**Background**

We inspect dams and roofs and help search for missing people, and we build our own field equipment. We need a quadcopter drone with a stabilised zoom camera. Hired aircraft land too often for fresh batteries, and their noise drowns out a caller on the ground.

**Goals**

- Hover for 40 minutes (0.67 h) on one set of batteries with the camera running, at an average draw of 600 W, landing with 20% charge left.
- Take-off mass 7.0 kg with camera. A further 0.5 kg sensor is carried at times.
- Full thrust of 42 N from each rotor, for gusts and climbs.
- Quiet enough for people 30 m below to talk normally.
- 1080p picture with 10× zoom. Pan 130° to either side, and tilt from level to straight down. At any angle the camera stays 50 mm clear of flat ground.
- Batteries changed without tools.
- A damaged arm, with its motor, replaced in the field with hex keys and no soldering.

**Constraints**

- 40 aircraft a year, at a workshop cost of €6,000 each or less.
- With rotors turning it fits a 1.8 m square pad. It stands no higher than 600 mm.
- Batteries are charged on our existing 22.2 V chargers.
- The sensor's plate has four M3 screws on a 60 × 120 mm rectangle.
- Flies in light rain. Lands on grass at up to 1 m/s.
- A person beside the aircraft, and the pilot by radio, can each cut all rotors even if the flight computer hangs.
- The maker is a small machining and prototype shop. It cannot lay up fibre composites, and one fitter does all the assembly.

**Design reasoning**

**Lift for forty minutes**

Endurance sets the rotors. At 7.0 kg the thrust is 68.7 N. Four 29 inch (737 mm) propellers sweep 1.71 m², so the ideal hover power is 68.7^1.5 / √(2 × 1.225 × 1.71) = 278 W. With 22 inch propellers it is 367 W, and real losses would carry that well past 600 W. Larger is better until the pad stops me: 34 inch propellers with the same gap between discs span 1,840 mm. With 29 inch and the motors 600 mm from the centre, the discs span 1,586 mm and pass 112 mm apart. Large, slow propellers also serve the noise target.

Four packs of 6.2 Ah at 22.2 V hold 550 Wh, of which 440 Wh may be used. They weigh 2.9 kg. All bought parts come to about 5.2 kg, which leaves 1.8 kg for everything the shop makes, the wiring and the screws. That is too little in aluminium and nylon. The parts as modelled weigh 8.0 kg and I put the wiring at 0.2 kg, so I size for 8.2 kg, and for 8.7 kg with the sensor.

The motors are flat 88 mm outrunners of 140 rpm/V, driving directly. I take 42 N to need 1.4 N m at 2,550 rpm, to be confirmed on a thrust stand. At 0.068 N m/A that is 21 A, inside the 40 A controllers and 30 A plugs. At 22.2 V the unloaded speed is 3,108 rpm, so voltage is left for the losses. Hover at 8.2 kg takes 20.1 N a rotor: 0.67 N m at 1,760 rpm, against 0.8 N m rated.

**Arms that come out without opening the hull**

Each arm is a bought carbon tube, 25 × 22 mm. At full thrust the moment where it leaves its sleeve is 42 N × 428 mm = 18 N m, and the stress only 29 MPa. Stiffness decides. At 120 GPa the tip lifts 1.2 mm. An aluminium tube of that size lifts 2.1 mm and weighs 143 g against 82 g. An ordinary 80 GPa carbon tube would, by my estimate, bend at its natural frequency right at the hover speed of 29 Hz, so I order mostly lengthwise plies.

A metal clamp could crush the carbon, so an aluminium sleeve is bonded and pinned on each end. The inner sleeve slides into a slit socket, where one screw pinches it and another keys it. A three-pole plug mates as the arm goes home. Sockets between the frame plates would need 32 mm where there are 30 mm. They hang under the belly instead. The arms rise 10°, so the propellers turn above the deck and not beside the hull, which is only 27 mm from the discs in plan.

**A frame the electronics can leave**

An arm's 20 N m about its root becomes 640 N along each of two plates, whose middles lie 31 mm apart. The plates are laser-cut 6061: 1.2 mm below, where the speed controllers cool on the plate, and 1.5 mm above. The upper plate is a ring, and board and controllers lift out through it. Eight milled spacers and four braces carry shear between the plates.

The hull is sintered nylon, mostly 1.2 mm thick. Moulds would be the other way. Four at perhaps €15,000 each add €1,500 to every aircraft in the first year, a quarter of the cost aim. The hull is split into nose, tail and two shoulders, so a broken shoulder is replaced alone.

**Packs, wires and the stop**

At full thrust the rotors take 4 × 374 W, which is 75 A if motors and controllers reach 90% and 84 A at 80%. One large pack would put all of that through a single 45 A socket. Four packs share it at 19 to 21 A each. They drop into wells in the shoulders, held by sprung catches, and the sockets sit 6 mm off the middle so that a reversed pack stands proud. The wells drain overboard, and their leads run in a separate dry channel. Each pack feeds the power board through its own ideal diode, so none charges another.

The compass and satellite receiver stand on two masts, about 200 mm above the highest battery leads. Taller masts would isolate them better but use up the height limit.

A latching button on a rod behind the tail and a contact in the control receiver lie in one loop, which holds the main switch on. Opening either cuts all seven drives without the flight computer. The rod is a 12 mm carbon tube with the button's two wires inside. A 10 N push across its end puts 7 N m on the tail, so two crossed ribs carry its socket.

**Holding the camera still**

Three hollow-shaft motors drive yaw, roll and pitch directly. Slip rings would allow endless pan, but 130° does not need them, and a plugged harness passes through the 7 mm bores. The yaw axis turns roughly 0.35 kg at a radius near 50 mm, or 0.0009 kg m². Reaching 90°/s in 0.1 s takes 0.014 N m, and 1 mm of imbalance adds at most 0.003 N m at 1 g, against 0.06 N m rated. Roll and pitch turn less. A two-sided yoke carries the camera between the pitch motor and an idler bearing. The gimbal hangs on damper balls and comes out through the belly on one plate with four screws.

**Building it**

Root mounts are dowelled and screwed to the lower plate first. Spacers, braces and the upper plate follow, then the hull, then the electronics through the deck. The one fitter builds gimbal and arms separately on the bench, and bonds the button's rod into the tail before the tail goes on. The canopy goes on after the arms, with loops in its leads so that it can be lifted before unplugging. Propellers and packs come last.

**Check against the brief**

- Mass, 7.0 kg: missed. I expect 8.2 kg, the price of aluminium and nylon parts. Would you accept 7.9 kg, which the power needs?
- Power and endurance: power missed by the sum, endurance to be tested. Shaft power is 4 × 374 W × (20.1/42)^1.5 = 495 W. At 80% through motors and controllers, plus 15 W of electronics, that is about 634 W, over the 600 W aim, and 42 minutes, or 38 with the sensor. At 600 W, (600 − 15) × 0.8 = 468 W of shaft power lifts about 7.9 kg, so the mounts and hull must lose 0.3 kg plus what the other changes add. Where they can be thinned has to be worked out once the landing load is known. That leaves no margin for the 80%, which is a guess, so the draw in hover must then be measured.
- Thrust, 42 N a rotor: to be tested. Four give 168 N, just under twice the weight at 8.7 kg.
- Noise: to be tested. Blade tips run at 68 m/s in hover.
- Camera: met. It is a 10× 1080p block with ±150° of pan and ±90° of tilt. The lowest point at any angle, the rim of the pitch drive's cover, stays 58 mm up.
- Battery change without tools: met. A thumb frees each catch with about 8 N, and the pack stands 21 mm out of its well to be gripped.
- Arm change: met, with two screws and two hex keys.
- Pad and height: met as modelled, 1,586 mm across the discs, 1,668 mm from the front discs to the button behind the tail, and 523 mm over the whips. The longer legs may add 77 mm at most, to be checked once their travel is known.
- Chargers: met in voltage, with six-cell packs: 6 × 3.7 V = 22.2 V. Do your chargers' leads fit the packs' XT90 plugs? If not, they need adapters.
- Sensor plate: met for the screws, four M3 threads at 60 × 120 mm. The camera sweeps a 70 mm radius, though, and the front screws lie only 58 mm behind its yaw axis. A sensor deeper than about 25 mm must start behind that circle. Two board screws' heads also stand 1.65 mm out of the belly inside the rectangle, so a flat plate needs 2 mm spacers at its screws, which are not drawn yet.
- Light rain: missed at the gimbal, whose gaps are open. Its boards must be varnished, and silicone must close the camera housing at the bezel, the lens, the screws and the four key holes; the model has neither yet. The pitch drive's hollow shaft and the idler bearing also lead into the housing. Seals for these two have to be worked out, since their drag would load a 0.06 N m drive, and the gimbal then tested under spray. The hull is to be tested.
- Landing at 1 m/s: to be tested, and the target I trust least. I estimate 370 N a leg. The leg blades buckle at about 700 N, but at the arm's root 370 N × 338 mm is 125 N m, six times the flight load, or 4 kN along each plate. I cannot show that the plates stay straight. Sprung feet must cut this to a load the plates are shown to carry, on legs longer by their travel, which has to be worked out.
- Stop: met in the circuit. The propellers then coast, since there is no brake. On the tail itself the button would lie 187 mm from the centre, and a hand would reach it under propellers that extend to 793 mm. So it stands on the rod, 875 mm from the centre: outside the discs, 250 mm in plan from the nearest blade tip, and 25 mm inside the pad. It is reached from straight behind, which still asks for care. A knock that breaks the rod in flight would open the loop too, and stop the rotors. That hazard stays open: the loop must tell a break from a press, perhaps by a resistor across the button, and this has to be worked out before release.
- Cost: not costed. Printed hull parts, flat plates and bought tubes, motors and propellers serve it, but all parts and the fitter's hours must be priced against the €6,000 before release.

One more weak spot: the arms' bending frequency, estimated at 33 to 34 Hz, lies above hover but inside the rotors' range, which ends at 42 Hz. Each propeller is therefore balanced before it is fitted, and the flight controller sits on dampers. Sprung feet hang more weight on the arms and bring this frequency nearer to hover, so it must be measured with them on. If it comes down to hover speed, the arms need stiffer tubes. The button's rod, at an estimated 22 Hz, lies below hover and must be measured in the same test.

You won't yet find the sprung feet, the gimbal's seals and varnish, the lighter parts, the sensor plate's spacers or a stop loop that outlasts a broken rod in the model that follows. I will not release it before all five are in and tested.

design.py (build123d, millimetres) builds the pieces and their assembly, and ends with product, the parts list, where each made piece names the folder of its shop programs. Its other words: bodies: what moves as one, the first standing still; joins: how the copies of a body hold; joints: a tree, each at 0 in the pose drawn; cables: drawn only; order: each copy with the way it comes from, and how far; show: about six seconds of the product at work; carries: the load of its use; yearly: how many are made in a year; spec: the ratings, loads, sizes and flows of such a product; drives: what moves each axis; tools: tool points with their payload; balances: it walks, flies, swims or balances. Part 1 of 4:

FILE: design.py
"""Quiet long-endurance quadcopter with a three-axis gimbal camera. The nose points to -y, and +x is its left."""
from functools import cache
from math import atan2, cos, degrees, hypot, radians, sin, sqrt, tan

from build123d import *


# ---------------------------------------------------------------- standard sizes
PITCH = {2: 0.4, 2.5: 0.45, 3: 0.5}
CLEAR = {2: 2.4, 2.5: 2.9, 3: 3.4}  # clearance holes
PILOT = {2.2: 1.7, 2.9: 2.3}  # holes for thread-forming screws
CAP_HEAD = {2: (3.8, 2, 1.5), 3: (5.5, 3, 2.5)}  # ISO 4762: across, high, key
BUTTON_HEAD = {2.5: (4.7, 1.4, 1.5), 3: (5.7, 1.65, 2)}  # ISO 7380
PAN_HEAD = {2.2: (4.2, 1.8), 2.9: (5.5, 2.4)}  # thread-forming screws
INSERT_D, INSERT_L, BOSS_D, BOSS_H = 4, 4, 8.5, 7.5  # M3 heat-set insert and its boss
NUT_AF, NUT_H = 5.5, 4  # ISO 10511 M3
CLINCH_D, CLINCH_H, CLINCH_HOLE, CLINCH_SHANK = 6.3, 1.5, 4.2, 0.9  # M3 self-clinching nut
LEAD_IN = 0.4
GLUE = 0.04  # bond line on a diameter
PRINT_PLAY = 0.25  # on each side of a sintered fit
RING_PLAY = 0.02  # bearing rings are set in retaining compound

# ---------------------------------------------------------------- axes and pose
MOTOR_RADIUS = 600
MOTOR_Z = 275  # the motors' seats
DIHEDRAL = 10
ARM_Z = 148  # where the arms' axes would meet
ARM_ANGLES = (225, 135, 45, 315)
ROTOR_NAMES = ("front right", "rear right", "rear left", "front left")
BLADE_ANGLES = (126, 35, 142, 48)
GIMBAL_Y, GIMBAL_Z = -118, 121
CAMERA_AHEAD = 17  # of the yaw axis, which so runs through the centre of the mass that it turns
YAW_POSE, ROLL_POSE = 6, 6
YAW_TRAVEL, ROLL_TRAVEL, PITCH_TRAVEL = 150, 85, 90

# ---------------------------------------------------------------- hull
BELLY, DECK = 196, 264
WALL = 1.2
# a quarter of the plan, nose to side: each corner at half height, and at the deck and belly
HULL_PLAN = [((70, 187), (57, 172)), ((118, 146), (102, 140)), ((243, 95), (212, 70)), ((258, 0), (222, 0))]  # tail as nose
FACET = ((127, 142), (253, 66))  # the upright oval face on each corner
SEAM, SEAM_GAP = 90, 0.15
END_Y = 122  # inner edge of nose and tail
BULKHEAD_Y, PEG_Y, PEG_D, PEG_L = 134, 146, 5, 4
NOSE_NOTCH = (116, 152)  # floor opening over the gimbal's mount: width, reach
FLOOR_NOTCH = (117, 66, 118)  # shoulder's floor, clear of the spacers
NOSE_SCREWS, TAIL_SCREWS = [(44, 160), (78, 131)], [(35, 130), (78, 131)]
SHOULDER_SCREWS = [(98, 129), (123, 82)]
COLUMN, WEB_T, WEB_TOP = (85, 53), 2.5, 252  # carry the wells, between the frame's plates
CATCH_Y, CATCH_W, CATCH_D, CATCH_H = 165, 30, 12, 5.5  # lug that locates the canopy
TAIL_CATCH_W = 42  # wider, so that the canopy and its compass fit one way only
PACK_XS = (128, 178)
PACK_W, PACK_L, PACK_H, PACK_R = 46, 110, 96, 3
PACK_TOP, PACK_PLAY = 302, 0.5
WELL_FLOOR, WELL_FLOOR_T = PACK_TOP - PACK_H, 2
WELL_X = sum(PACK_XS) / 2
WELL_WINDOW, DRAIN_Y, DRAIN_D = (46, 56), 42, 20  # in the wall between two packs, and in their floor
TRAY_W, TRAY_L, TRAY_TOP, TRAY_ROOF, TRAY_SEAM = 106, 120, 281, 2, 1
POD_OUT, POD_Z = 197, 178  # skirt under the wells
CHANNEL_W, LID_SCREW_XS, LID_SCREW_Y, LID_BOSS = 42, (106, 192), 18.5, (5.5, 7)  # dry way for the pack leads
LATCH_W, LATCH_T, LATCH_L, LATCH_BARB = 14, 2.4, 30, 1.8  # 0.7 % strain to let go
LATCH_Z, LATCH_PLAY, LATCH_TRAVEL, LATCH_GUARD = TRAY_TOP + 2, 0.5, 2.7, 1.6
THUMB_L, THUMB_LIP = 14, 5  # the catch lets go at 8 N down on this lever, or 3 N back on its lip
PACK_LEAD_D, PACK_LEAD_X, PACK_LEAD_YS, PACK_LEAD_ZS = 3.8, 96, (-10.5, -5, 0.5, 11.5), (189, 252)
COMB_Z, COMB_T = 230, 3  # grips the pack leads
SOCKET_W, SOCKET_L, SOCKET_DEEP, SOCKET_NOSE, SOCKET_KEY, SOCKET_POLE = 11, 22, 5, 12, 3, 5.5  # XT90
SOCKET_Y = 6  # off the middle, so that a pack turned round stands proud
SOCKET_FLANGE, SOCKET_SCREW = (13, 42, 2.5), 16.5
WHIP_X, WHIP_Y, SMA_D, SMA_HOLE = 110, -107, 6.35, 6.7  # SMA, 1/4-36
WHIP = [(7.5, 0), (7.5, 24), (5.5, 124), (4.2, 176), (3, 198), (2.8, 255), (2, 257)]  # radius at each height
SMA_NUT_AF, SMA_NUT_H, SMA_THREAD = 8, 2, 8
PAD_T, PAD_D = 3, 22  # the hull under the whips' sockets
BUTTON_D, BUTTON_TRAVEL, BUTTON_DEEP = 12, 1.5, 23
STOP_ROD_L, ROD_SEAT, ROD_RIB = 680, (18, 20, 24), (2, 60)  # holds the button behind the discs; seat across, deep, and long with its floor; ribs thick, wide
BUTTON_HOLDER = (15, 13, 26, 40)  # across; then, from the button's flange, the ends of the thread, the rod and the holder
AERIAL_AT, AERIAL_LEAN, AERIAL_D, AERIAL_L, AERIAL_SEAT = (30, 155), 45, 4, 55, (7, 5, 9)  # under the tail; seat across, in, out

# ---------------------------------------------------------------- canopy and masts
CANOPY_TOP, CANOPY_EDGE, CANOPY_WALL, FLANGE_T = 301, 7, 1, 2
MAST_RIB, CROSS_RIB = (1.6, 12), (1.2, 8)  # under the roof
FLANGE_PLAN = [(57, 170), (99.5, 139)]
CANOPY_FOOT, CANOPY_ROOF = (97.5, 127, 150, 5), (77, 72, 90, 14)  # half width, corner, half length, corner radius
OPENING = (91, 122, 143, 5)  # in the deck
CANOPY_SCREW = (56, 161)
GASKET_T, GASKET_GAP = 3, 2  # squeezed by a third
MAST_X, MAST_D, MAST_BORE, MAST_Z, MAST_L = 24, 12, 10, 300, 150
MAST_BOSS_D, MAST_BOSS_TIP, MAST_BOSS_TOP, MAST_BOSS_R = 23, 18, 330, 2.2
BRIDGE_Z, BRIDGE_H, BRIDGE_WEB = 433, 23, (6, 16)
PLATFORM = (86, 34, 2)
SOCKET_CONE = (15, 18)
LEAD_HOLE = 7
PUCK_X, PUCK_D, PUCK_H = -26, 33, 14
COMPASS_X, COMPASS_D, COMPASS_H = 20, 40, 9
HEAD_SCREW_Y, HEAD_TAP = 12, 7
SERVICE_LOOP = (24, 105)  # in each mast lead: the canopy lifts 230 before it is unplugged

# ---------------------------------------------------------------- centre frame
PLATE_T, LOWER_T = 1.5, 1.2
PLATE_Z = BELLY - LOWER_T
FRAME_H, SPACER_T, SPACER_RIM, SPACER_BRACE, SPACER_CORNER = 30, 6, 1.5, 2, 2.1
BRACE_AT, BRACE_FOOT, BRACE_BAR = 75, 47, 2
STANDOFF_AF, ROOT_TAP, STUD_L, STUD_IN = 5.5, 8, 45, 7
DOWEL_D, DOWEL_L, DOWEL_IN, DOWEL_Y, DOWEL_PLAY = 3, 8, 4.8, 6.3, 0.1
UPPER_Z = BELLY + FRAME_H
UPPER_TOP = UPPER_Z + PLATE_T
LOWER_PLAN = [(48, 169), (100, 137), (126, 121), (131, 76), (120, 64), (99, 58)]  # the tail has no point
PAYLOAD_NUT = (30, 60)
UPPER_PLAN = [(73, 100), (93, 120), (120, 93), (90, 63)]
UPPER_OPENING = (124, 106, 12)  # the power board and the speed controllers come out through it
ARM_WINDOW, HOLDER_WINDOW = (114.5, 47, 18), (121, 35, 19)  # along each diagonal, in the upper and the lower plate
ROOT_SCREW_R, ROOT_SCREW_Y = (98, 144), 12.5
SPACER_SPAN = ROOT_SCREW_R[1] - ROOT_SCREW_R[0]
ESC_R, ESC_SIZE, ESC_SCREW_R, ESC_TAP = 67, (50, 25, 10), (49, 76), 5.5
ESC_SIGNAL_R, ESC_SUPPLY, ESC_TABS = 61.5, (69, 2), (3, 12, 1.6)
BOARD_SIZE, BOARD_CORNER, BOARD_T, BOARD_POST, BOARD_SCREW = (116, 76), 3, 1.6, 15, (53, 33)
BOARD_Z = BELLY + BOARD_POST
PACK_PLUG, PACK_PLUG_PITCH, PACK_PLUG_HOLE = (52, 13), 7.2, 4.5  # XT60
ESC_PLUG, ESC_PLUG_PITCH, ESC_PLUG_HOLE = (50, 28), 5, 1.8  # XT30
OUTLET, STOP_PLUG = (20, 33), (9, 33)  # regulated outlets at front and rear; stop button and kill line
DAMPER_D, DAMPER_H, DAMPER_NECK, DAMPER_LIP, DAMPER_BORE = 14, 11, 8, (10.5, 2), 5
TRAY_DAMPER, AVIONICS_TRAY, TRAY_WINDOW = (17, 60), (52, 134), (36, 44)
FC_SIZE, FC_Z = (50, 82, 16), UPPER_TOP + DAMPER_H + PLATE_T
MOUNTING_PAD, PAD_PITCH = (16, 16, 2), 26  # two under each unit, astride a brace's screw
UNIT_Z = UPPER_TOP + MOUNTING_PAD[2]
RADIO_X, TELEMETRY_SIZE, VIDEO_SIZE = 76, (26, 60, 12), (26, 60, 14)
RECEIVER_Y, RECEIVER_SIZE = 84, (42, 24, 10)
CONTROLLER_Y, CONTROLLER_SIZE = -88, (45, 36, 19)
PORT_W, PORT_H, PORT_L, PORT_WALL = 7, 4.4, 2.4, 0.5  # keyed sockets on the units' cases
FC_PORT_Z, FC_SUPPLY_Y, FC_SIGNAL_PORT, FC_HEAD_X = 7, 26, (35, 11.5), 14
RADIO_PORT_Z, COAX_X, VIDEO_IN_X, AERIAL_PORT_X, RECEIVER_PORT_Z = 8, 7, -4, 12, 5
CONTROLLER_PORT_Y, CONTROLLER_PORT_Z, PHASE_Z = 6, 14, 7.5

# ---------------------------------------------------------------- arms; stations are measured along the arm's axis
TUBE_D, TUBE_BORE, TUBE_START, TUBE_L = 25, 22, 126, 480
SLEEVE_D, SLEEVE_L, SLEEVE_GRIP, SLEEVE_BORE, SLEEVE_LIP = 28, 76, 49, 22, (30, 5)
SLEEVE_RELIEF = (24, 62)  # bore and end of the light part behind the tube
SLEEVE_PLAY, TUBE_GLUE = 0.04, 0.2
WINDOW_W, WINDOW_START, KEY_AT = 14, 52, 66  # wire window and key screw
SLEEVE_PIN_AT, PIN_D, SLEEVE_PIN_L = 37, 2, 6  # through the tube's drilled holes, these clock one sleeve to the other
ROOT_MOUTH, TIP_MOUTH = 158, 590
ROOT_L, TIP_L, STOP_L, STOP_BORE = 62, 46, 3, 24
MOUNT_R, MOUNT_TOP, BAND_R, BAND_L = 16, 33, 18, 12
LUG_W, ROOT_LUG, TIP_LUG, PINCH_EDGE = 12, 22.5, 24.5, 3.8
SLIT_W, SLIT_SAW, SLIT_L, SLIT_DEPTH = 1, 40, 18, 32
SEAT_D = 6  # spot face for an M3 cap screw
CORNER = 5.2
ROOT_GROOVES, ROOT_GROOVE = (18, 28, 38), (4, 0.8)  # between the ribs: wide, deep
ROOT_POCKET, ROOT_POCKET_DEEP = (121, 35.6, 27.6), 28  # place, length, width
WING_HALF, WING_UNDER, EAR_R, EAR_T, EAR_CUT = 27, 14, 4.7, 3, 17
WIRE_SLOT, TIP_POCKET = (9.5, 20, 18), (-5, 22, 24, 4)
CAP_H, CAP_RIM, CAP_TIP, CAP_R, CAP_SEAM = 10, 2.5, 17, 4, 0.6
# an MT60 pair mates as the arm slides home; places from the root mount's mouth
POLE_R, POLE_WALL, POLE_SHROUD, POLE_CUP, POLE_PLAY = 3.9, 3.7, 1, (3.4, 4), 0.15
MATE_AT, MATE_L, MATE_GAP, POLE_L = 28, 8, 0.3, 19
HOLDER_FLANGE, HOLDER_D, HOLDER_SPAN, HOLDER_POST = (54, 2), 18.4, (30, 46), (111, 13.4, 10.6)  # post: radius, outside, bore
CARRIER_SPAN, CARRIER_MOUTH, CARRIER_LIP = (7.2, 22), 19.2, (23.4, 1)
ARM_DRAIN_W, ARM_DRAIN_H = 4, 2  # water that runs down an arm passes under the plug and leaves by the root's cap

# ---------------------------------------------------------------- legs
LEG_AT, LEG_LEAN = 340, 31
COLLAR_FROM, COLLAR_TO, COLLAR_D, COLLAR_T = -20, 28, 32, 14
COLLAR_SOCKET = [(-20, 0), (-20, -15), (-2, -44), (36, -44), (28, -10), (28, 0)]
COLLAR_SLIT, COLLAR_SLIT_TO, COLLAR_BOLTS, COLLAR_BOLT_Z, BOLT_SEAT = 4.6, 26, (-6.5, 17), -19, 5.5  # the slit is wider than the blade, and can close
COLLAR_PINS, COLLAR_PIN_D = (-12, 20), 3  # through the tube
LEG_T = 4
LEG_HEAD, LEG_NECK = ((-15.5, -13.5), (22.5, -13.5)), 42  # in the collar, where all four bolts pass through it
LEG_FROM, LEG_TO, LEG_TOP_W, LEG_END_W = 30, 205, 32, 21
LEG_BOLT_X, LEG_BOLT_AT, FOOT_PIN_AT, FOOT_PIN_D = 8.5, 37, 185, 3
FOOT_T, FOOT_R, FOOT_SKIN = 10, 4, 2
FOOT_PLAN = [(-57, 65), (-20, 5), (-10, 0), (32, 0), (-21, 69)]  # from where the leg's centre line meets the floor
FOOT_HOLLOW = [(-23, 18), (-11, 4), (23, 4), (-5, 36), (-26, 23)]

# ---------------------------------------------------------------- rotor motors, bought
MOTOR_D, MOTOR_H = 88, 22
MOTOR_PCD, MOTOR_SCREW_ANGLES, MOTOR_TAP = 50, (60, 120, 240, 300), 6
BASE_D, BASE_T, HUB_D, HUB_H = 84, 1.6, 56, 8
STATOR_D, STATOR_TOP, MOTOR_SHAFT, MOTOR_RETAINER = 81, 16, 12, (16, 2)
BASE_VENT, VENT_SPOKE, VENTS, WINDOW_CORNER = (30, 40), 3, 8, 3.2
LEAD_NOTCH = (11, 37, 10, 7)  # from, to, wide, deep
AIR_GAP, RUNNING = 0.4, 0.05
BELL_Z, BELL_LINES, BELL_LINE, BELL_BOSS_D, BELL_BOSS_H, BELL_PILOT = 3, (8, 15), 0.8, 32, 1.5, (15, 1.5)
BELL_TOP = MOTOR_H + BELL_BOSS_H
PROP_Z, PROP_HUB_D, PROP_HUB_H, PROP_BORE, PROP_PCD = 31, 38, 8, 10, 23
SPACER_BORE, SPACER_PILOT = 7, 5
PROP_CAP_D, PROP_CAP_T, PROP_CAP_BOSS = 34, 4, (14, 2)
# 29 x 9.5 inch: radius, chord, twist, lead, rise, thickness
BLADE = [(10, 33, 0, 0, 0, 7.6), (26, 29, 3, 0, 0, 7.2), (45, 33, 13, -2, 0, 6.5), (70, 53, 21, -7, -2, 6), (100, 69, 19, -11, -3, 5.5),
         (140, 67, 15, -10, -1, 5), (200, 58, 11, -7, 1, 4), (260, 47, 9, -4, 3, 3), (320, 36, 7, -2, 5, 2.2), (355, 29, 6, -2, 6, 1.7),
         (368, 21, 6, -4, 6, 1.2)]

# ---------------------------------------------------------------- gimbal drives, bought
DRIVE_D, DRIVE_L, DRIVE_BASE_D, DRIVE_BASE_T, DRIVE_PCD, DRIVE_TAP = 36, 16, 35, 3.5, 24, 4
DRIVE_STATOR_D, DRIVE_STATOR_TOP, DRIVE_SHAFT, DRIVE_BORE = 30, 11.3, 10, 7  # the harness's plugs pass the bore
OUTPUT_D, OUTPUT_H, OUTPUT_PCD, SENSE_MAGNET = 28, 1.8, 20, (12, 3.7)
IDLER_BEARING = (6, 13, 5)  # 686
ENCODER_D, ENCODER_H, PLUG_AT, PLUG = 30, 3.9, 11.5, (5, 5.5, 2.5)
PHASE_AT, PHASE_SLOT, FLOOR_HOLE = 11.5, 6, 15
CUP_D, CUP_BORE, CUP_BACK, CUP_FRONT, CUP_NOTCH, COVER_T, COVER_PCD = 44, 39, -13, 14, 8.5, 1.5, 37
RIM_D, RIM_H, RIM_PLAY = 31.5, 1, 0.4  # centres a link on a drive's output
GROOVE_W, GROOVE, HARNESS_HOLE = 5.2, 3.2, 8
HARNESS = [(1.4, "red silicone", 1.65), (1.8, "grey PVC", 0), (1.4, "black silicone", -1.65)]  # 24 AWG either side of a micro-coax bundle
M2_SEAT = (4.4, 2.2)

# ---------------------------------------------------------------- gimbal links and camera; sizes from the crossing of the axes
GIMBAL_SCREW, GIMBAL_DAMPER, GIMBAL_HOLE = (53, 20), (38, 22), 50
DAMPER_PLATE, GIMBAL_HATCH = (116, 68), (94, 62)  # the whole gimbal comes off with this plate
YAW_STOP_R, YAW_FINGER = 21.5, (19, 23, 10)  # meet at 159 degrees each way: from, to, wide
STOP_LUG, STOP_NOTCH, ROLL_STOP_AT, PITCH_STOP_AT = (8, 3, 4.5), 106, 90, 180  # meet at 94 degrees each way
GIMBAL_PLATE_Z = PLATE_Z + DAMPER_H
YAW_FACE = GIMBAL_PLATE_Z - DRIVE_L - GIMBAL_Z
NECK_W, NECK_FRONT, NECK_T, NECK_UNDER, NECK_TOP_T, NECK_BEND, NECK_WEB, NECK_SOLID = 48, 56, 12, 63.5, 5, 30, 2, 44
YOKE_HALF, YOKE_ARM_T, YOKE_BACK, YOKE_T, YOKE_H, YOKE_BEND = 29.5, 7.5, 45, 5, 32, 5
YOKE_TOP, YOKE_SLOPE = 32, (14, 32)  # the arms rise to a taller back
ROLL_FACE = YOKE_BACK + YOKE_T
DUCT = (24, 30, 8)  # from, to, high
IDLER_D, IDLER_BORE, IDLER_FACE, IDLER_T, IDLER_PCD, IDLER_HOLE, IDLER_STEM = 36, 26, 46, 2, 31, 2.5, 8
IDLER_BODY = 5  # steel that balances the pitch drive
KEY_HOLE = 4.6  # the pitch drive's screws go straight in through these
WEIGHT_D, WEIGHT_L, WEIGHT_AT = 10, 13, (35, 21)
CAMERA_W, CAMERA_FRONT, CAMERA_BACK, CAMERA_R, CAMERA_WALL, CAMERA_PAD = 56, -25, 33, 4, 1.6, 3
BEZEL_L, BEZEL_W, LENS_RING_D, LENS_RING_H, LENS_D, BEZEL_SCREW = 10, 53, 41, 3, 30, 22
BLOCK_W, BLOCK_H, BLOCK_FROM, BLOCK_TO, BLOCK_SCREWS = 36, 42, -23, 30, (-14, 20)
BLOCK_SOCKET, BLOCK_SOCKET_Y = (3.5, 8, 6), -16  # for the harness, just behind the bezel
IMU_SIZE, IMU_Y, IMU_SCREW, IMU_PORT_Y = (20, 12, 1.6), -8, 7, 14

BASE = (Align.CENTER, Align.CENTER, Align.MIN)
HANG = (Align.CENTER, Align.CENTER, Align.MAX)
BEHIND = (Align.CENTER, Align.MIN, Align.MIN)


# ================================================================ helpers
def mirrored(x, y):
    """A point in all four quarters."""
    return list(dict.fromkeys((sx * x, sy * y) for sx in (1, -1) for sy in (1, -1)))


def polar(radius, angle):
    return radius * cos(radians(angle)), radius * sin(radians(angle))


def on_diagonals(radius, across=0):
    return [tuple(Vector(radius, across).rotate(Axis.Z, a))[:2] for a in ARM_ANGLES]


def whole_plan(quarter):
    """A closed outline from the corners of its first quarter, listed from the y axis to the x axis."""
    half = quarter + [(x, -y) for x, y in quarter[::-1]]
    return [*half, *[(-x, -y) for x, y in half]][::-1]


def chamfered(corners):
    """The corners (r, z) of a turned section; a third number chamfers that corner."""
    points = []
    for k, corner in enumerate(corners):
        at = Vector(corner[:2])
        if len(corner) == 2:
            points.append(at)
        else:
            points += [at + (Vector(other[:2]) - at).normalized() * corner[2] for other in (corners[k - 1], corners[(k + 1) % len(corners)])]
    return [(p.X, p.Y) for p in points]


def half_section(corners):
    with BuildSketch(Plane.XZ, mode=Mode.PRIVATE) as section:
        Polygon(chamfered(corners), align=None)
    return section.sketch


def ring(bore, outside, height, z=0):
    with BuildPart() as part:
        with BuildSketch(Plane.XY.offset(z)):
            Circle(outside / 2)
            Circle(bore / 2, mode=Mode.SUBTRACT)
        extrude(amount=height)
    return part.part


def sectors(radii, spoke, angles, corner):
    """Windows between two circles and the spokes at these angles."""
    with BuildSketch(mode=Mode.PRIVATE) as windows:
        Circle(radii[1])
        Circle(radii[0], mode=Mode.SUBTRACT)
        with Locations([Rot(0, 0, a) for a in angles]):
            Rectangle(2 * radii[1], spoke, align=(Align.MIN, Align.CENTER), mode=Mode.SUBTRACT)
        fillet(windows.vertices(), corner)
    return windows.sketch


def tapped(d, depth):
    """A blind thread that runs along +z from each of the current places."""
    Cylinder(d / 2, depth, align=BASE, mode=Mode.SUBTRACT)
    Cylinder((d - PITCH[d]) / 2, depth + 2 * PITCH[d], align=BASE, mode=Mode.SUBTRACT)


# ================================================================ places
DIAGONALS = [Rot(0, 0, a) for a in ARM_ANGLES]
ARM = Pos(0, 0, ARM_Z) * Rot(0, -DIHEDRAL, 0)
ROOT = ARM * Pos(ROOT_MOUTH, 0, 0) * Rot(0, 0, 180)  # mounts: the mouth at x = 0, the socket along +x
TIP = ARM * Pos(TIP_MOUTH, 0, 0)
MOTOR = Pos(MOTOR_RADIUS, 0, MOTOR_Z)
ROOT_SEAT = ROOT.inverse() * Pos(0, 0, PLATE_Z)  # the level top faces, in each mount's own frame
TIP_SEAT = TIP.inverse() * MOTOR
LEG_IN_COLLAR = Rot(0, DIHEDRAL - LEG_LEAN, 0)
COLLAR = ARM * Pos(LEG_AT, 0, 0)
LEG = COLLAR * LEG_IN_COLLAR
FOOT = Pos(COLLAR.position.X + COLLAR.position.Z * tan(radians(LEG_LEAN)), 0, 0)
UPRIGHT = Rot(90, 0, 0)  # stands a flat piece in the xz plane
FLIP = Rot(180, 0, 0)
ALONG = Plane((0, 0, 0), (0, 0, 1), (1, 0, 0)).location  # lays a round piece along a socket, its x upward
TAIL = Pos(0, HULL_PLAN[0][0][1], (BELLY + DECK) / 2) * Rot(-90, 0, 0)  # z runs aft
STOP_ROD = TAIL * Pos(0, 0, -ROD_SEAT[1])
BUTTON = STOP_ROD * Pos(0, 0, STOP_ROD_L + BUTTON_HOLDER[2])
AERIALS = [Pos(s * AERIAL_AT[0], AERIAL_AT[1], BELLY) * Rot(0, s * (180 - AERIAL_LEAN), 0) for s in (1, -1)]
BRACES = [Rot(0, 0, a) * Pos(0, BRACE_AT, 0) for a in range(0, 360, 90)]
YAW = Pos(0, GIMBAL_Y, GIMBAL_Z) * Rot(0, 0, YAW_POSE) * Pos(0, -CAMERA_AHEAD, 0)
ROLL = YAW * Rot(0, ROLL_POSE, 0)
# drives: z runs from the back of the base to the output, x toward the plug
YAW_DRIVE = Plane((0, CAMERA_AHEAD, YAW_FACE + DRIVE_L), (0, 1, 0), (0, 0, -1)).location
ROLL_DRIVE = Plane((0, ROLL_FACE + DRIVE_L, 0), (0, 0, 1), (0, -1, 0)).location
PITCH_DRIVE = Plane((CAMERA_W / 2 + DRIVE_L, 0, 0), (0, 1, 0), (-1, 0, 0)).location
IDLER = Plane((-IDLER_FACE, 0, 0), (0, 0, 1), (1, 0, 0)).location
WEIGHT = Plane((-YOKE_HALF - YOKE_ARM_T, *WEIGHT_AT), (0, 1, 0), (-1, 0, 0)).location
MOTOR_SCREWS = [polar(MOTOR_PCD / 2, a) for a in MOTOR_SCREW_ANGLES]
PROP_SCREWS = [polar(PROP_PCD / 2, a) for a in range(45, 360, 90)]
ROOT_SCREWS = [(r, y) for r in ROOT_SCREW_R for y in (ROOT_SCREW_Y, -ROOT_SCREW_Y)]
FRAME_POSTS = [p for r, y in ROOT_SCREWS for p in on_diagonals(r, y)]
MOUNT_SCREWS = [(r, 0) for r in ROOT_SCREW_R]
DOWELS = list(zip(ROOT_SCREW_R, (DOWEL_Y, -DOWEL_Y)))
BRACE_FEET = [tuple((at * Pos(s * BRACE_FOOT, 0)).position)[:2] for at in BRACES for s in (1, -1)]
BRACE_TOPS = [tuple(at.position)[:2] for at in BRACES]
ESC_SCREWS = [p for r in ESC_SCREW_R for p in on_diagonals(r)]
NOSE_POSTS, TAIL_POSTS = ([(s * x, way * y) for x, y in screws for s in (1, -1)] for screws, way in ((NOSE_SCREWS, -1), (TAIL_SCREWS, 1)))
SHOULDER_POSTS = [(side * x, s * y) for side in (1, -1) for x, y in SHOULDER_SCREWS + [COLUMN] for s in (1, -1)]
LID_SCREWS = [(x, s * LID_SCREW_Y) for x in LID_SCREW_XS for s in (1, -1)]
CLINCH_NUTS = [(x, y + GIMBAL_Y) for x, y in mirrored(*GIMBAL_SCREW)] + mirrored(*PAYLOAD_NUT)
BOARD_POSTS = mirrored(BOARD_SCREW[0], 0) + mirrored(0, BOARD_SCREW[1])
PACK_PADS = [(x, y + s * PACK_PLUG_PITCH / 2) for x, y in mirrored(*PACK_PLUG) for s in (1, -1)]
ESC_PADS = [(x + s * ESC_PLUG_PITCH / 2, y) for x, y in mirrored(*ESC_PLUG) for s in (1, -1)]
POLES = [polar(POLE_R, a) for a in (150, 270, 30)]
DRIVE_SCREWS, OUTPUT_SCREWS, COVER_SCREWS = ([polar(d / 2, a) for a in range(45, 360, 90)] for d in (DRIVE_PCD, OUTPUT_PCD, COVER_PCD))
IDLER_SCREWS = [polar(IDLER_PCD / 2, a) for a in (0, 120, 240)]
LEG_BOLTS = [(LEG_IN_COLLAR * Pos(x, 0, -LEG_BOLT_AT)).position for x in (-LEG_BOLT_X, LEG_BOLT_X)]
COLLAR_HOLES = [(x, COLLAR_BOLT_Z) for x in COLLAR_BOLTS] + [(p.X, p.Z) for p in LEG_BOLTS]


# ================================================================ hull
@cache
def hull_body(wall=0.0):
    """The whole bull-nosed hull as one solid; with a wall, the room inside it."""
    half = (DECK - BELLY) / 2
    with BuildPart() as body:
        for level in range(-3, 4):
            t = level / 3 * (1 - wall / half)
            fall, rate = 0.7 * t**2 + 0.3 * t**4, (1.4 * t + 1.2 * t**3) / half
            inward = [Vector(rim) - Vector(wide) for wide, rim in HULL_PLAN]
            p = [Vector(wide) + way * (fall + 1.3 * wall * hypot(1 / way.length, rate)) for (wide, _), way in zip(HULL_PLAN, inward)]
            with BuildSketch(Plane.XY.offset(BELLY + half * (1 + t))):
                with BuildLine():
                    for s in (1, -1):
                        Polyline([(s * q.X, -s * q.Y) for q in p[:3]])
                        ThreePointArc((s * p[2].X, -s * p[2].Y), (s * p[3].X, 0), (s * p[2].X, s * p[2].Y))
                        Polyline([(s * q.X, s * q.Y) for q in p[2::-1]] + [(-s * p[0].X, s * p[0].Y)])
                make_face()
        loft()
        for sx, sy in mirrored(1, 1):
            a, b = (Vector(sx * x, sy * y) for x, y in FACET)
            out = Vector(-(b - a).Y, (b - a).X).normalized() * (sx * sy)
            with BuildSketch():
                Polygon(a - out * wall, b + (b - a) / 5 - out * wall, b + out * 60, a + out * 20, align=None)
            extrude(amount=2 * DECK, both=True, mode=Mode.SUBTRACT)
    return body.part


def barrel_plan(half_width, corner, half_length, radius, inset=0.0):
    """Straight sides and bowed ends."""
    w, c, e = half_width - inset, corner - inset, half_length - inset
    with BuildSketch(mode=Mode.PRIVATE) as plan:
        with BuildLine():
            for s in (1, -1):
                ThreePointArc((s * w, s * c), (0, s * e), (-s * w, s * c))
                Line((-s * w, s * c), (-s * w, -s * c))
        make_face()
        fillet(plan.vertices(), radius - inset)
    return plan.sketch


def insert_hole():
    Cylinder(INSERT_D / 2, BOSS_H - WALL, align=BASE, mode=Mode.SUBTRACT)


def hull_end(screws, catch_w):
    """What nose and tail share, lying toward +y."""
    half = SEAM - SEAM_GAP
    floor_bosses = [(s * x, y, BELLY) for x, y in screws for s in (1, -1)]
    deck_bosses = [Pos(s * CANOPY_SCREW[0], CANOPY_SCREW[1], DECK) * FLIP for s in (1, -1)]
    with BuildPart() as room:
        add(hull_body(WALL))
        with Locations([(s * SEAM, BULKHEAD_Y, BELLY) for s in (1, -1)]):
            Box(2 * (WALL + SEAM_GAP), 80, 80, align=BEHIND, mode=Mode.SUBTRACT)
        with Locations(floor_bosses + deck_bosses):
            Cylinder(BOSS_D / 2, BOSS_H, align=BASE, mode=Mode.SUBTRACT)
    with BuildPart() as end:
        add(hull_body())
        with Locations((0, END_Y, BELLY - 1)):
            Box(2 * half, 80, 80, align=BEHIND, mode=Mode.INTERSECT)
        add(room.part, mode=Mode.SUBTRACT)
        with BuildSketch(Plane.XY.offset(DECK)):
            add(barrel_plan(*OPENING))
        extrude(amount=2 * WALL, both=True, mode=Mode.SUBTRACT)
        with BuildSketch(Plane.XY.offset(DECK)):
            with Locations((0, CATCH_Y)):
                Ellipse(catch_w / 2, CATCH_D / 2)
        extrude(amount=CATCH_H)
        chamfer(end.edges().sort_by(Axis.Z)[-1], 1)
        with Locations(floor_bosses + deck_bosses):
            insert_hole()
        with Locations((0, PEG_Y, (BELLY + DECK) / 2)):
            Cylinder(PEG_D / 2 + 0.25, 2 * SEAM + 2, rotation=(0, 90, 0), mode=Mode.SUBTRACT)
    return end.part


def make_hull_end():
    """The nose; it is fitted turned half round."""
    with BuildPart() as nose:
        add(hull_end(NOSE_SCREWS, CATCH_W))
        with BuildSketch(Plane.XY.offset(BELLY)):
            RectangleRounded(NOSE_NOTCH[0], 2 * NOSE_NOTCH[1], 4)
        extrude(amount=2 * WALL, both=True, mode=Mode.SUBTRACT)
    return nose.part


def make_hull_tail():
    """It carries the stop button's rod and the control receiver's two aerials."""
    across, inward, outward = AERIAL_SEAT
    seat_d, seat_deep, seat_l = ROD_SEAT
    with BuildPart() as ribs:  # crossed, from the rod's seat to the hull's skin
        add(hull_body(WALL / 2))
        with BuildSketch(Plane(TAIL)):
            Rectangle(ROD_RIB[0], 2 * DECK)
            Rectangle(ROD_RIB[1], ROD_RIB[0])
        extrude(amount=-seat_l, mode=Mode.INTERSECT)
    with BuildPart() as tail:
        add(hull_end(TAIL_SCREWS, TAIL_CATCH_W))
        add(ribs.part)
        with Locations(TAIL):
            Cylinder(seat_d / 2, seat_l, align=HANG)
            Cylinder(MAST_D / 2 + PRINT_PLAY, seat_deep, align=HANG, mode=Mode.SUBTRACT)
            Cylinder(LEAD_HOLE / 2, seat_l, align=HANG, mode=Mode.SUBTRACT)
        with Locations([at * Pos(0, 0, -inward) for at in AERIALS]):
            Cylinder(across / 2, inward + outward, align=BASE)
            Cylinder(AERIAL_D / 2 - 0.4, inward, align=BASE, mode=Mode.SUBTRACT)
        with Locations(AERIALS):
            Cylinder(AERIAL_D / 2 + PRINT_PLAY, outward, align=BASE, mode=Mode.SUBTRACT)
    return tail.part


def make_button_holder():
    """The button screws into one end, and the rod is bonded into the other; z = 0 lies under the button's flange."""
    across, thread_end, rod_end, end = BUTTON_HOLDER
    socket, passage = (MAST_D + TUBE_GLUE) / 2, MAST_BORE / 2 + 0.3
    return turned([(BUTTON_D / 2, 0), (across / 2, 0, LEAD_IN), (across / 2, -end, LEAD_IN), (socket, -end), (socket, -rod_end),
                   (passage, -rod_end), (passage, -thread_end), (BUTTON_D / 2, -thread_end)])


def latch_side():
    """A pack's catch from the side: tongue, barb, and the thumb lever with its lip."""
    face, barb, top = PACK_L / 2 + PACK_PLAY, PACK_L / 2 - LATCH_BARB, LATCH_Z + 8
    back, tip = face + LATCH_T, face + LATCH_T + THUMB_L
    return [(face, WELL_FLOOR), (back, WELL_FLOOR), (back, top - LATCH_T), (tip, top - LATCH_T), (tip, top + THUMB_LIP), (tip - LATCH_T, top + THUMB_LIP),
            (tip - LATCH_T, top), (face, top), (face, LATCH_Z + 5), (barb, LATCH_Z + 1), (barb, LATCH_Z), (face, LATCH_Z)]


@cache
def shoulder():
    """The left shoulder. Its two battery wells are shut off from the hull, and drain overboard through the open skirt under them."""
    well_w, well_l = PACK_W + 2 * PACK_PLAY, PACK_L + 2 * PACK_PLAY
    block_w, block_l, block_z = PACK_XS[1] - PACK_XS[0] + well_w + 2 * WALL, well_l + 2 * WALL, WELL_FLOOR - WELL_FLOOR_T
    seam, inner = SEAM + SEAM_GAP, WELL_X - block_w / 2
    floor_bosses = [(x, s * y, BELLY) for x, y in SHOULDER_SCREWS for s in (1, -1)]
    columns = [(COLUMN[0], s * COLUMN[1], BELLY) for s in (1, -1)]
    sockets = [(x, SOCKET_Y, WELL_FLOOR) for x in PACK_XS]
    socket_screws = [(x, SOCKET_Y + s * SOCKET_SCREW, WELL_FLOOR) for x in PACK_XS for s in (1, -1)]
    latch_room, from_seam = LATCH_T + LATCH_TRAVEL, (Align.MIN, Align.CENTER, Align.MIN)
    with BuildPart() as room:
        add(hull_body(WALL))
        with BuildSketch(Plane.XY.offset(DECK - TRAY_ROOF)):
            with Locations((WELL_X, 0)):
                RectangleRounded(TRAY_W - 2 * WALL, TRAY_L - 2 * WALL, PACK_R - WALL)
                Rectangle(TRAY_SEAM + 2 * WALL, TRAY_L, mode=Mode.SUBTRACT)
        extrude(amount=TRAY_TOP - DECK)
        with BuildSketch(Plane.XY.offset(block_z)):
            with Locations((WELL_X, 0)):
                RectangleRounded(block_w, block_l, PACK_R + WALL)
        extrude(amount=TRAY_TOP - block_z, mode=Mode.SUBTRACT)
        with Locations([Pos(SEAM, 0, BELLY) * Rot(0, 0, a) * Pos(0, BULKHEAD_Y, 0) for a in (0, 180)]):
            Box(2 * (WALL + SEAM_GAP), 80, 80, align=BEHIND, mode=Mode.SUBTRACT)
        with Locations(floor_bosses):
            Cylinder(BOSS_D / 2, BOSS_H, align=BASE, mode=Mode.SUBTRACT)
        with Locations((WHIP_X, WHIP_Y, DECK)):
            Cylinder(PAD_D / 2, PAD_T, align=HANG, mode=Mode.SUBTRACT)
    with BuildPart() as side:
        add(hull_body())
        split(bisect_by=Plane.YZ.offset(seam))
        with BuildSketch(Plane.XY.offset(DECK)):
            with Locations((WELL_X, 0)):
                RectangleRounded(TRAY_W, TRAY_L, PACK_R)
                with Locations(mirrored(0, TRAY_L / 2)):
                    Rectangle(TRAY_SEAM, 2 * TRAY_SEAM, mode=Mode.SUBTRACT)
        extrude(amount=TRAY_TOP - DECK)
        add(room.part, mode=Mode.SUBTRACT)
        # columns and webs carry the packs into both plates of the frame
        with Locations(columns):
            Cylinder(BOSS_D / 2, FRAME_H, align=BASE)
        with BuildSketch([Plane.XZ.offset(s * (block_l - WEB_T) / 2) for s in (1, -1)]):
            wall = inner + PACK_R + WALL
            Polygon((COLUMN[0], BELLY), (wall, BELLY), (wall, WEB_TOP), (inner, WEB_TOP), (SEAM + 1, UPPER_Z), (COLUMN[0], UPPER_Z), align=None)
        extrude(amount=WEB_T / 2, both=True)
        # the skirt, and across it the channel that keeps the sockets' terminals and leads dry
        with BuildSketch(Plane.XY.offset(POD_Z)) as pod:
            with Locations(((inner + POD_OUT) / 2, 0)):
                RectangleRounded(POD_OUT - inner, block_l, PACK_R + WALL)
        extrude(amount=block_z - POD_Z)
        with Locations((seam, SOCKET_Y, POD_Z)):
            Box(POD_OUT - seam, CHANNEL_W + 2 * WALL, BELLY - POD_Z, align=from_seam)
        with BuildSketch(Plane.XY.offset(POD_Z)):
            offset(pod.sketch_local, -WALL)
            with Locations((seam + WALL, SOCKET_Y)):
                Rectangle(POD_OUT - seam, CHANNEL_W + 2 * WALL, align=from_seam[:2], mode=Mode.SUBTRACT)
                Rectangle(POD_OUT - seam - 2 * WALL, CHANNEL_W, align=from_seam[:2])
        extrude(amount=block_z - POD_Z, mode=Mode.SUBTRACT)
        with Locations([(x, SOCKET_Y + y, POD_Z + WALL) for x, y in LID_SCREWS]):
            Cylinder(LID_BOSS[0] / 2, LID_BOSS[1], align=BASE)
            Cylinder(PILOT[2.2] / 2, LID_BOSS[1], align=BASE, mode=Mode.SUBTRACT)
        with Locations((seam, SOCKET_Y, POD_Z)):  # room for the lid
            Box(POD_OUT - seam, CHANNEL_W + 2 * (WALL + PRINT_PLAY), WALL, align=from_seam, mode=Mode.SUBTRACT)
        with Locations(socket_screws):
            Cylinder(3.5, 9, align=HANG)
            Cylinder(PILOT[2.9] / 2, 7.8, align=HANG, mode=Mode.SUBTRACT)
        with Locations([(x, well_l / 2, TRAY_TOP - LATCH_L - LATCH_GUARD) for x in PACK_XS]):  # guards that end the catches' travel
            Box(LATCH_W + 2 + 2 * LATCH_GUARD, latch_room + LATCH_GUARD, LATCH_L + LATCH_GUARD, align=BEHIND)
        with BuildSketch(Plane.XY.offset(WELL_FLOOR)):
            with Locations([(x, 0) for x in PACK_XS]):
                RectangleRounded(well_w, well_l, PACK_R)
        extrude(amount=PACK_H, mode=Mode.SUBTRACT)
        chamfer([e for w in side.faces().sort_by(Axis.Z)[-1].inner_wires() for e in w.edges()], 0.8)
        with BuildSketch(Plane.YZ.offset(WELL_X)):
            with Locations([(s * (WELL_WINDOW[0] / 2 + 2.5), (WELL_FLOOR + TRAY_TOP) / 2 - 2) for s in (1, -1)]):
                RectangleRounded(*WELL_WINDOW, 5)
        extrude(amount=PACK_R, both=True, mode=Mode.SUBTRACT)
        for s in (1, -1):
            with Locations((SEAM, s * (FLOOR_NOTCH[1] + FLOOR_NOTCH[2]) / 2, BELLY)):
                Box(2 * (FLOOR_NOTCH[0] - SEAM), FLOOR_NOTCH[2] - FLOOR_NOTCH[1], 4 * WALL, mode=Mode.SUBTRACT)
            with Locations(Pos(seam, s * PEG_Y, (BELLY + DECK) / 2) * Rot(0, -90, 0)):
                Cone(PEG_D / 2, PEG_D / 2 - LEAD_IN, PEG_L, align=BASE)
        for x in PACK_XS:  # a spring catch in the rear wall of each well
            with Locations((x, PACK_L / 2, TRAY_TOP - LATCH_L)):
                Box(LATCH_W + 2, latch_room + PACK_PLAY, LATCH_L, align=BEHIND, mode=Mode.SUBTRACT)
            with BuildSketch(Plane.YZ.offset(x)):
                Polygon(latch_side(), align=None)
            extrude(amount=LATCH_W / 2, both=True)
        with BuildSketch(Plane.XY.offset(COMB_Z)):
            tip, ends = PACK_LEAD_X - PACK_LEAD_D, (PACK_LEAD_YS[0] - PACK_LEAD_D, PACK_LEAD_YS[-1] + PACK_LEAD_D)
            Polygon((tip, ends[0]), (inner, ends[0]), (inner, ends[1]), (tip, ends[1]), align=None)
            with Locations([(PACK_LEAD_X, y) for y in PACK_LEAD_YS]):
                Circle(PACK_LEAD_D / 2 + 0.1, mode=Mode.SUBTRACT)
                Rectangle(PACK_LEAD_D, 0.8 * PACK_LEAD_D, align=(Align.MAX, Align.CENTER), mode=Mode.SUBTRACT)
        extrude(amount=COMB_T)
        with Locations(sockets):
            Box(SOCKET_W + 0.6, SOCKET_L + 0.6, WELL_FLOOR_T, align=HANG, mode=Mode.SUBTRACT)
        with Locations([(x, s * DRAIN_Y, WELL_FLOOR) for x in PACK_XS for s in (1, -1)]):
            Cylinder(DRAIN_D / 2, WELL_FLOOR_T, align=HANG, mode=Mode.SUBTRACT)
        with Locations(floor_bosses + columns + [Pos(x, y, UPPER_Z) * FLIP for x, y, _ in columns]):
            insert_hole()
        with Locations((WHIP_X, WHIP_Y, DECK)):
            Cylinder(SMA_HOLE / 2, PAD_T, align=HANG, mode=Mode.SUBTRACT)
    return side.part


def make_left_shoulder():
    return shoulder()


def make_right_shoulder():
    with BuildPart() as right:
        add(mirror(shoulder(), Plane.YZ, mode=Mode.PRIVATE))
    return right.part


def make_channel_lid():
    """x as on the left shoulder."""
    with BuildPart() as lid:
        with Locations((SEAM + SEAM_GAP, 0)):
            Box(POD_OUT - SEAM - SEAM_GAP, CHANNEL_W + 2 * WALL, WALL, align=(Align.MIN, Align.CENTER, Align.MIN))
        with Locations(LID_SCREWS):
            Hole(1.25)
    return lid.part


def flange_plan():
    with BuildSketch(mode=Mode.PRIVATE) as plan:
        Polygon(whole_plan(FLANGE_PLAN), align=None)
        fillet(plan.vertices(), 10)
        for y, width in ((-CATCH_Y, CATCH_W), (CATCH_Y, TAIL_CATCH_W)):
            with Locations((0, y)):
                Ellipse(width / 2 + 0.6, CATCH_D / 2 + 0.6, mode=Mode.SUBTRACT)
    return plan.sketch


def canopy_body(wall=0.0):
    with BuildPart() as body:
        with BuildSketch(Plane.XY.offset(DECK + GASKET_GAP + FLANGE_T)):
            add(barrel_plan(*CANOPY_FOOT, 1.8 * wall))
        with BuildSketch(Plane.XY.offset(CANOPY_TOP - wall)):
            add(barrel_plan(*CANOPY_ROOF, 0.6 * wall))
        loft()
        fillet(body.edges().group_by(Axis.Z)[-1], CANOPY_EDGE - wall)
    return body.part


def make_canopy():
    masts = [(s * MAST_X, 0) for s in (1, -1)]
    with BuildPart() as room:
        add(canopy_body(CANOPY_WALL))
        with Locations((0, 0, CANOPY_TOP)):
            Box(2 * CANOPY_FOOT[0], *CROSS_RIB, align=HANG, mode=Mode.SUBTRACT)
            with Locations(masts):
                Box(MAST_RIB[0], 2 * CANOPY_FOOT[2], MAST_RIB[1], align=HANG, mode=Mode.SUBTRACT)
                Cylinder(LEAD_HOLE / 2 + MAST_RIB[0], MAST_RIB[1], align=HANG, mode=Mode.SUBTRACT)
    with BuildPart() as canopy:
        add(canopy_body())
        with BuildSketch(Plane.XY.offset(DECK + GASKET_GAP)):
            add(flange_plan())
        extrude(amount=FLANGE_T)
        add(room.part, mode=Mode.SUBTRACT)
        with BuildSketch(Plane.XY.offset(DECK + GASKET_GAP)):
            add(barrel_plan(*CANOPY_FOOT, 1.8 * CANOPY_WALL))
        extrude(amount=FLANGE_T, mode=Mode.SUBTRACT)
        with Locations([(x, y, MAST_Z - 4) for x, y in masts]):
            Cone(MAST_BOSS_D / 2, MAST_BOSS_TIP / 2, MAST_BOSS_TOP - MAST_Z + 4, align=BASE)
        fillet(canopy.edges().group_by(Axis.Z)[-1], MAST_BOSS_R)
        with Locations([(x, y, MAST_BOSS_TOP) for x, y in masts]):
            CounterBoreHole(LEAD_HOLE / 2, MAST_D / 2 + PRINT_PLAY, MAST_BOSS_TOP - MAST_Z)
        chamfer(canopy.edges().group_by(Axis.Z)[-1].filter_by(lambda e: e.radius < MAST_D / 2 + 2 * PRINT_PLAY), LEAD_IN)
        with Locations([(x, y, DECK) for x, y in mirrored(*CANOPY_SCREW)]):  # stops that set the gasket's squeeze
            Cylinder(3.5, GASKET_GAP, align=BASE)
            Cylinder(CLEAR[3] / 2, GASKET_GAP + FLANGE_T, align=BASE, mode=Mode.SUBTRACT)
    return canopy.part


def make_canopy_gasket():
    with BuildPart() as gasket:
        with BuildSketch():
            add(barrel_plan(*CANOPY_FOOT, -2))
            add(barrel_plan(*CANOPY_FOOT, 2), mode=Mode.SUBTRACT)
        extrude(amount=GASKET_T)
    return gasket.part


def make_mast_bridge():
    masts = [(s * MAST_X, 0) for s in (1, -1)]
    with BuildPart() as bridge:
        with Locations(masts):
            Cone(SOCKET_CONE[0] / 2, SOCKET_CONE[1] / 2, BRIDGE_H, align=BASE)
        with Locations((0, 0, BRIDGE_H)):
            Box(2 * MAST_X, *BRIDGE_WEB, align=HANG)
        with BuildSketch(Plane.XY.offset(BRIDGE_H)):
            RectangleRounded(*PLATFORM[:2], 10)
        extrude(amount=-PLATFORM[2])
        with Locations(masts):
            Cylinder(MAST_D / 2 + PRINT_PLAY, MAST_Z + MAST_L - BRIDGE_Z, align=BASE, mode=Mode.SUBTRACT)
            Cylinder(LEAD_HOLE / 2, BRIDGE_H, align=BASE, mode=Mode.SUBTRACT)
        chamfer(bridge.edges().group_by(Axis.Z)[0].filter_by(lambda e: e.radius < MAST_D / 2 + 1), LEAD_IN)
        with Locations([(x, s * HEAD_SCREW_Y, BRIDGE_H) for x in (PUCK_X, COMPASS_X) for s in (1, -1)]):
            Hole(CLEAR[2.5] / 2, PLATFORM[2])
    return bridge.part


# ================================================================ centre frame
def make_lower_plate():
    """The closed belly. The speed controllers lie on it and are cooled by it."""
    with BuildPart() as plate:
        with BuildSketch() as flat:
            Polygon([p for p in whole_plan(LOWER_PLAN) if p[1] < LOWER_PLAN[0][1]], align=None)
            fillet(flat.vertices(), 6)
            with Locations([(s * (SEAM + 9.8), SOCKET_Y) for s in (1, -1)]):  # for the shoulders' channels
                Rectangle(20, CHANNEL_W + 2 * WALL + 0.8, mode=Mode.SUBTRACT)
            with Locations((0, GIMBAL_Y)):
                RectangleRounded(*GIMBAL_HATCH, 6, mode=Mode.SUBTRACT)
            with PolarLocations(HOLDER_WINDOW[0], 4, 45):
                RectangleRounded(*HOLDER_WINDOW[1:], 3, mode=Mode.SUBTRACT)
            screws = FRAME_POSTS + NOSE_POSTS + TAIL_POSTS + SHOULDER_POSTS + BRACE_FEET + BOARD_POSTS + [p for at in MOUNT_SCREWS for p in on_diagonals(*at)]
            for places, d in ((screws, CLEAR[3]), (ESC_SCREWS, CLEAR[2.5]), (CLINCH_NUTS, CLINCH_HOLE), ([p for at in DOWELS for p in on_diagonals(*at)], DOWEL_D + DOWEL_PLAY)):
                with Locations(places):
                    Circle(d / 2, mode=Mode.SUBTRACT)
        extrude(amount=LOWER_T)
    return plate.part


def make_upper_plate():
    with BuildPart() as plate:
        with BuildSketch() as flat:
            Polygon(whole_plan(UPPER_PLAN), align=None)
            fillet(flat.vertices(), 6)
            RectangleRounded(*UPPER_OPENING, mode=Mode.SUBTRACT)
            with PolarLocations(ARM_WINDOW[0], 4, 45):
                RectangleRounded(*ARM_WINDOW[1:], 6, mode=Mode.SUBTRACT)
            with Locations(mirrored(*TRAY_DAMPER)):
                Circle(DAMPER_NECK / 2, mode=Mode.SUBTRACT)
            with Locations(FRAME_POSTS + BRACE_TOPS + mirrored(*COLUMN)):
                Circle(CLEAR[3] / 2, mode=Mode.SUBTRACT)
        extrude(amount=PLATE_T)
    return plate.part


def spacer_windows():
    with BuildSketch(mode=Mode.PRIVATE) as windows:
        w, h = SPACER_SPAN - SPACER_T, FRAME_H - 2 * SPACER_RIM
        Rectangle(w, h)
        Rectangle(2 * w, SPACER_BRACE, rotation=degrees(atan2(h, w)), mode=Mode.SUBTRACT)
        fillet(windows.vertices(), SPACER_CORNER)
    return windows.sketch


def make_frame_spacer():
    """A braced web between the plates. Two of them turn an arm's 20 N m at full thrust into 640 N along each plate."""
    with BuildPart() as spacer:
        Box(SPACER_SPAN + SPACER_T, FRAME_H, SPACER_T, align=HANG)
        extrude(spacer_windows(), amount=SPACER_T, dir=(0, 0, -1), mode=Mode.SUBTRACT)
        with Locations([Pos(s * SPACER_SPAN / 2, 0, -SPACER_T / 2) * UPRIGHT for s in (1, -1)]):
            Cylinder(CLEAR[3] / 2, FRAME_H, mode=Mode.SUBTRACT)
    return spacer.part


def brace_outline():
    with BuildSketch(mode=Mode.PRIVATE) as outline:
        rise = FRAME_H - 2 * SPACER_RIM
        for s in (1, -1):
            with Locations((s * BRACE_FOOT / 2, FRAME_H / 2)):
                Rectangle(hypot(BRACE_FOOT, rise), BRACE_BAR, rotation=-s * degrees(atan2(rise, BRACE_FOOT)))
        with Locations((BRACE_FOOT, SPACER_T / 2), (-BRACE_FOOT, SPACER_T / 2), (0, FRAME_H - SPACER_T / 2)):
            Rectangle(SPACER_T, SPACER_T)
        # close every inside corner to the cutter's radius
        offset(amount=SPACER_CORNER)
        offset(amount=-SPACER_CORNER)
    return outline.sketch

def make_frame_brace():
    """Two struts between the plates, from one arm's root to the next. Four of them carry the shear of roll and pitch."""
    with BuildPart() as brace:
        extrude(brace_outline(), amount=SPACER_T, dir=(0, 0, -1))
        with Locations([Pos(x, 0, -SPACER_T / 2) * UPRIGHT for x in (-BRACE_FOOT, 0, BRACE_FOOT)]):  # M3
            Cylinder(1.5, FRAME_H, align=HANG, mode=Mode.SUBTRACT)
    return brace.part


def make_avionics_tray():
    with BuildPart() as tray:
        with BuildSketch():
            RectangleRounded(*AVIONICS_TRAY, 8)
            with Locations(mirrored(0, TRAY_WINDOW[1] / 2 + 6)):
                RectangleRounded(*TRAY_WINDOW, 6, mode=Mode.SUBTRACT)
            with Locations(mirrored(*TRAY_DAMPER)):
                Circle(DAMPER_NECK / 2, mode=Mode.SUBTRACT)
        extrude(amount=PLATE_T)
    return tray.part


def make_power_board():
    with BuildPart() as board:
        with BuildSketch():
            RectangleRounded(*BOARD_SIZE, BOARD_CORNER)
            for places, d in ((BOARD_POSTS, 3.2), (PACK_PADS, PACK_PLUG_HOLE), (ESC_PADS, ESC_PLUG_HOLE)):
                with Locations(places):
                    Circle(d / 2, mode=Mode.SUBTRACT)
        extrude(amount=BOARD_T)
    return board.part


# ================================================================ arms
SLEEVE_SECTION = [((TUBE_D + TUBE_GLUE) / 2, 0, LEAD_IN), (SLEEVE_LIP[0] / 2, 0, LEAD_IN), (SLEEVE_LIP[0] / 2, SLEEVE_LIP[1]),
                  ((SLEEVE_D - SLEEVE_PLAY) / 2, SLEEVE_LIP[1] + 2), ((SLEEVE_D - SLEEVE_PLAY) / 2, SLEEVE_L, LEAD_IN),
                  (SLEEVE_BORE / 2, SLEEVE_L), (SLEEVE_BORE / 2, SLEEVE_RELIEF[1]), (SLEEVE_RELIEF[0] / 2, SLEEVE_RELIEF[1]),
                  (SLEEVE_RELIEF[0] / 2, SLEEVE_GRIP), ((TUBE_D + TUBE_GLUE) / 2, SLEEVE_GRIP)]


def sleeve_window():
    with BuildSketch(Plane.YZ, mode=Mode.PRIVATE) as window:
        with Locations((0, SLEEVE_L)):
            SlotOverall(2 * (SLEEVE_L - WINDOW_START), WINDOW_W, rotation=90)
    return window.sketch


def make_tube_sleeve():
    with BuildPart() as sleeve:
        revolve(half_section(SLEEVE_SECTION))
        extrude(sleeve_window(), amount=SLEEVE_D, dir=(1, 0, 0), mode=Mode.SUBTRACT)
        with Locations(Pos(0, 0, KEY_AT) * Rot(90, 0, 0)):  # M3 for the key screw
            Cylinder(1.5, SLEEVE_D, align=BASE, mode=Mode.SUBTRACT)
        with Locations(Pos(0, 0, SLEEVE_PIN_AT) * UPRIGHT):
            Cylinder(PIN_D / 2, SLEEVE_D, align=BASE, mode=Mode.SUBTRACT)
    return sleeve.part


def make_arm_tube():
    """Its supplier drills all the pin holes in one set-up, and so in one plane."""
    end = SLEEVE_GRIP - SLEEVE_PIN_AT
    with BuildPart() as tube:
        add(ring(TUBE_BORE, TUBE_D, TUBE_L))
        for d, places in ((PIN_D, (end, TUBE_L - end)), (COLLAR_PIN_D, [LEG_AT - TUBE_START + x for x in COLLAR_PINS])):
            with Locations([Pos(0, 0, z) * UPRIGHT for z in places]):
                Cylinder(d / 2, 2 * TUBE_D, mode=Mode.SUBTRACT)
    return tube.part


def mount_section(wings, lug=0):
    """A mount seen along its socket: round below, flat-sided up to the seat. With a lug it is the pinch band's section."""
    with BuildSketch(Plane.YZ, mode=Mode.PRIVATE) as section:
        Circle(MOUNT_R)
        Rectangle(2 * MOUNT_R, MOUNT_TOP, align=(Align.CENTER, Align.MIN))
        if lug:
            Circle(BAND_R)
            Rectangle(LUG_W, lug, align=(Align.CENTER, Align.MAX))
        if wings:
            with Locations((0, WING_UNDER)):
                Rectangle(2 * WING_HALF, MOUNT_TOP - WING_UNDER, align=(Align.CENTER, Align.MIN))
        # close every inside corner to the cutter's radius
        offset(amount=CORNER)
        offset(amount=-CORNER)
    return section.sketch


def mount_blank(length, seat, lug, wings):
    """Slit socket with its pinch lug, stop and key hole, cut off level at the seat."""
    with BuildPart() as mount:
        extrude(mount_section(wings), amount=length, dir=(1, 0, 0))
        extrude(mount_section(wings, lug), amount=BAND_L, dir=(1, 0, 0))
        split(bisect_by=Plane(seat), keep=Keep.BOTTOM)
        with Locations(Rot(0, 90, 0)):
            Cylinder(SLEEVE_D / 2, length - STOP_L, align=BASE, mode=Mode.SUBTRACT)
            Cylinder(STOP_BORE / 2, length, align=BASE, mode=Mode.SUBTRACT)
            Cone(SLEEVE_D / 2 + LEAD_IN, SLEEVE_D / 2, LEAD_IN, align=BASE, mode=Mode.SUBTRACT)
        with BuildSketch(Plane.XZ):
            with Locations((0, -SLIT_DEPTH)):
                SlotCenterToCenter(2 * SLIT_L, SLIT_SAW)
        extrude(amount=SLIT_W / 2, both=True, mode=Mode.SUBTRACT)
        with Locations(Pos(BAND_L / 2, 0, PINCH_EDGE - lug) * Rot(-90, 0, 0)):
            Cylinder(1.5, 2 * BAND_R, mode=Mode.SUBTRACT)
            Cylinder(CLEAR[3] / 2, BAND_R, align=BASE, mode=Mode.SUBTRACT)
            with Locations((0, 0, LUG_W / 2)):
                Cylinder(SEAT_D / 2, BAND_R, align=BASE, mode=Mode.SUBTRACT)
        with Locations(Pos(key_place(length), 0, 0) * Rot(-90, 0, 0)):
            Cylinder(CLEAR[3] / 2, BAND_R, align=BASE, mode=Mode.SUBTRACT)
    return mount.part


def key_place(length):
    return length - STOP_L - SLEEVE_L + KEY_AT


def make_root_mount():
    with BuildPart() as mount:
        add(mount_blank(ROOT_L, ROOT_SEAT, ROOT_LUG, False))
        with BuildSketch([Plane.YZ.offset(x) for x in ROOT_GROOVES]):
            Rectangle(3 * MOUNT_R, 3 * MOUNT_TOP)
            with Locations((0, MOUNT_TOP)):
                SlotCenterToCenter(2 * MOUNT_TOP, 2 * (MOUNT_R - ROOT_GROOVE[1]), rotation=90, mode=Mode.SUBTRACT)
        extrude(amount=ROOT_GROOVE[0], dir=(1, 0, 0), mode=Mode.SUBTRACT)
        with BuildSketch(Plane(ROOT_SEAT)):  # room for the socket holder
            with Locations((ROOT_POCKET[0], 0)):
                RectangleRounded(*ROOT_POCKET[1:], CORNER)
        extrude(amount=-ROOT_POCKET_DEEP, mode=Mode.SUBTRACT)
        with Locations([ROOT_SEAT * Pos(r, y) * FLIP for r, y in ROOT_SCREWS + MOUNT_SCREWS]):
            tapped(3, ROOT_TAP)
        with Locations([ROOT_SEAT * Pos(r, y) for r, y in DOWELS]):
            Cylinder(DOWEL_D / 2, DOWEL_IN + 1, align=HANG, mode=Mode.SUBTRACT)
    return mount.part


def pole_section(at, grow=0.0):
    """An MT60 body seen along the arm: three poles in a rounded triangle that stands on its point."""
    with BuildSketch(Plane.YZ.offset(at), mode=Mode.PRIVATE) as section:
        Polygon(POLES, align=None)
        offset(amount=POLE_WALL + grow)
    return section.sketch
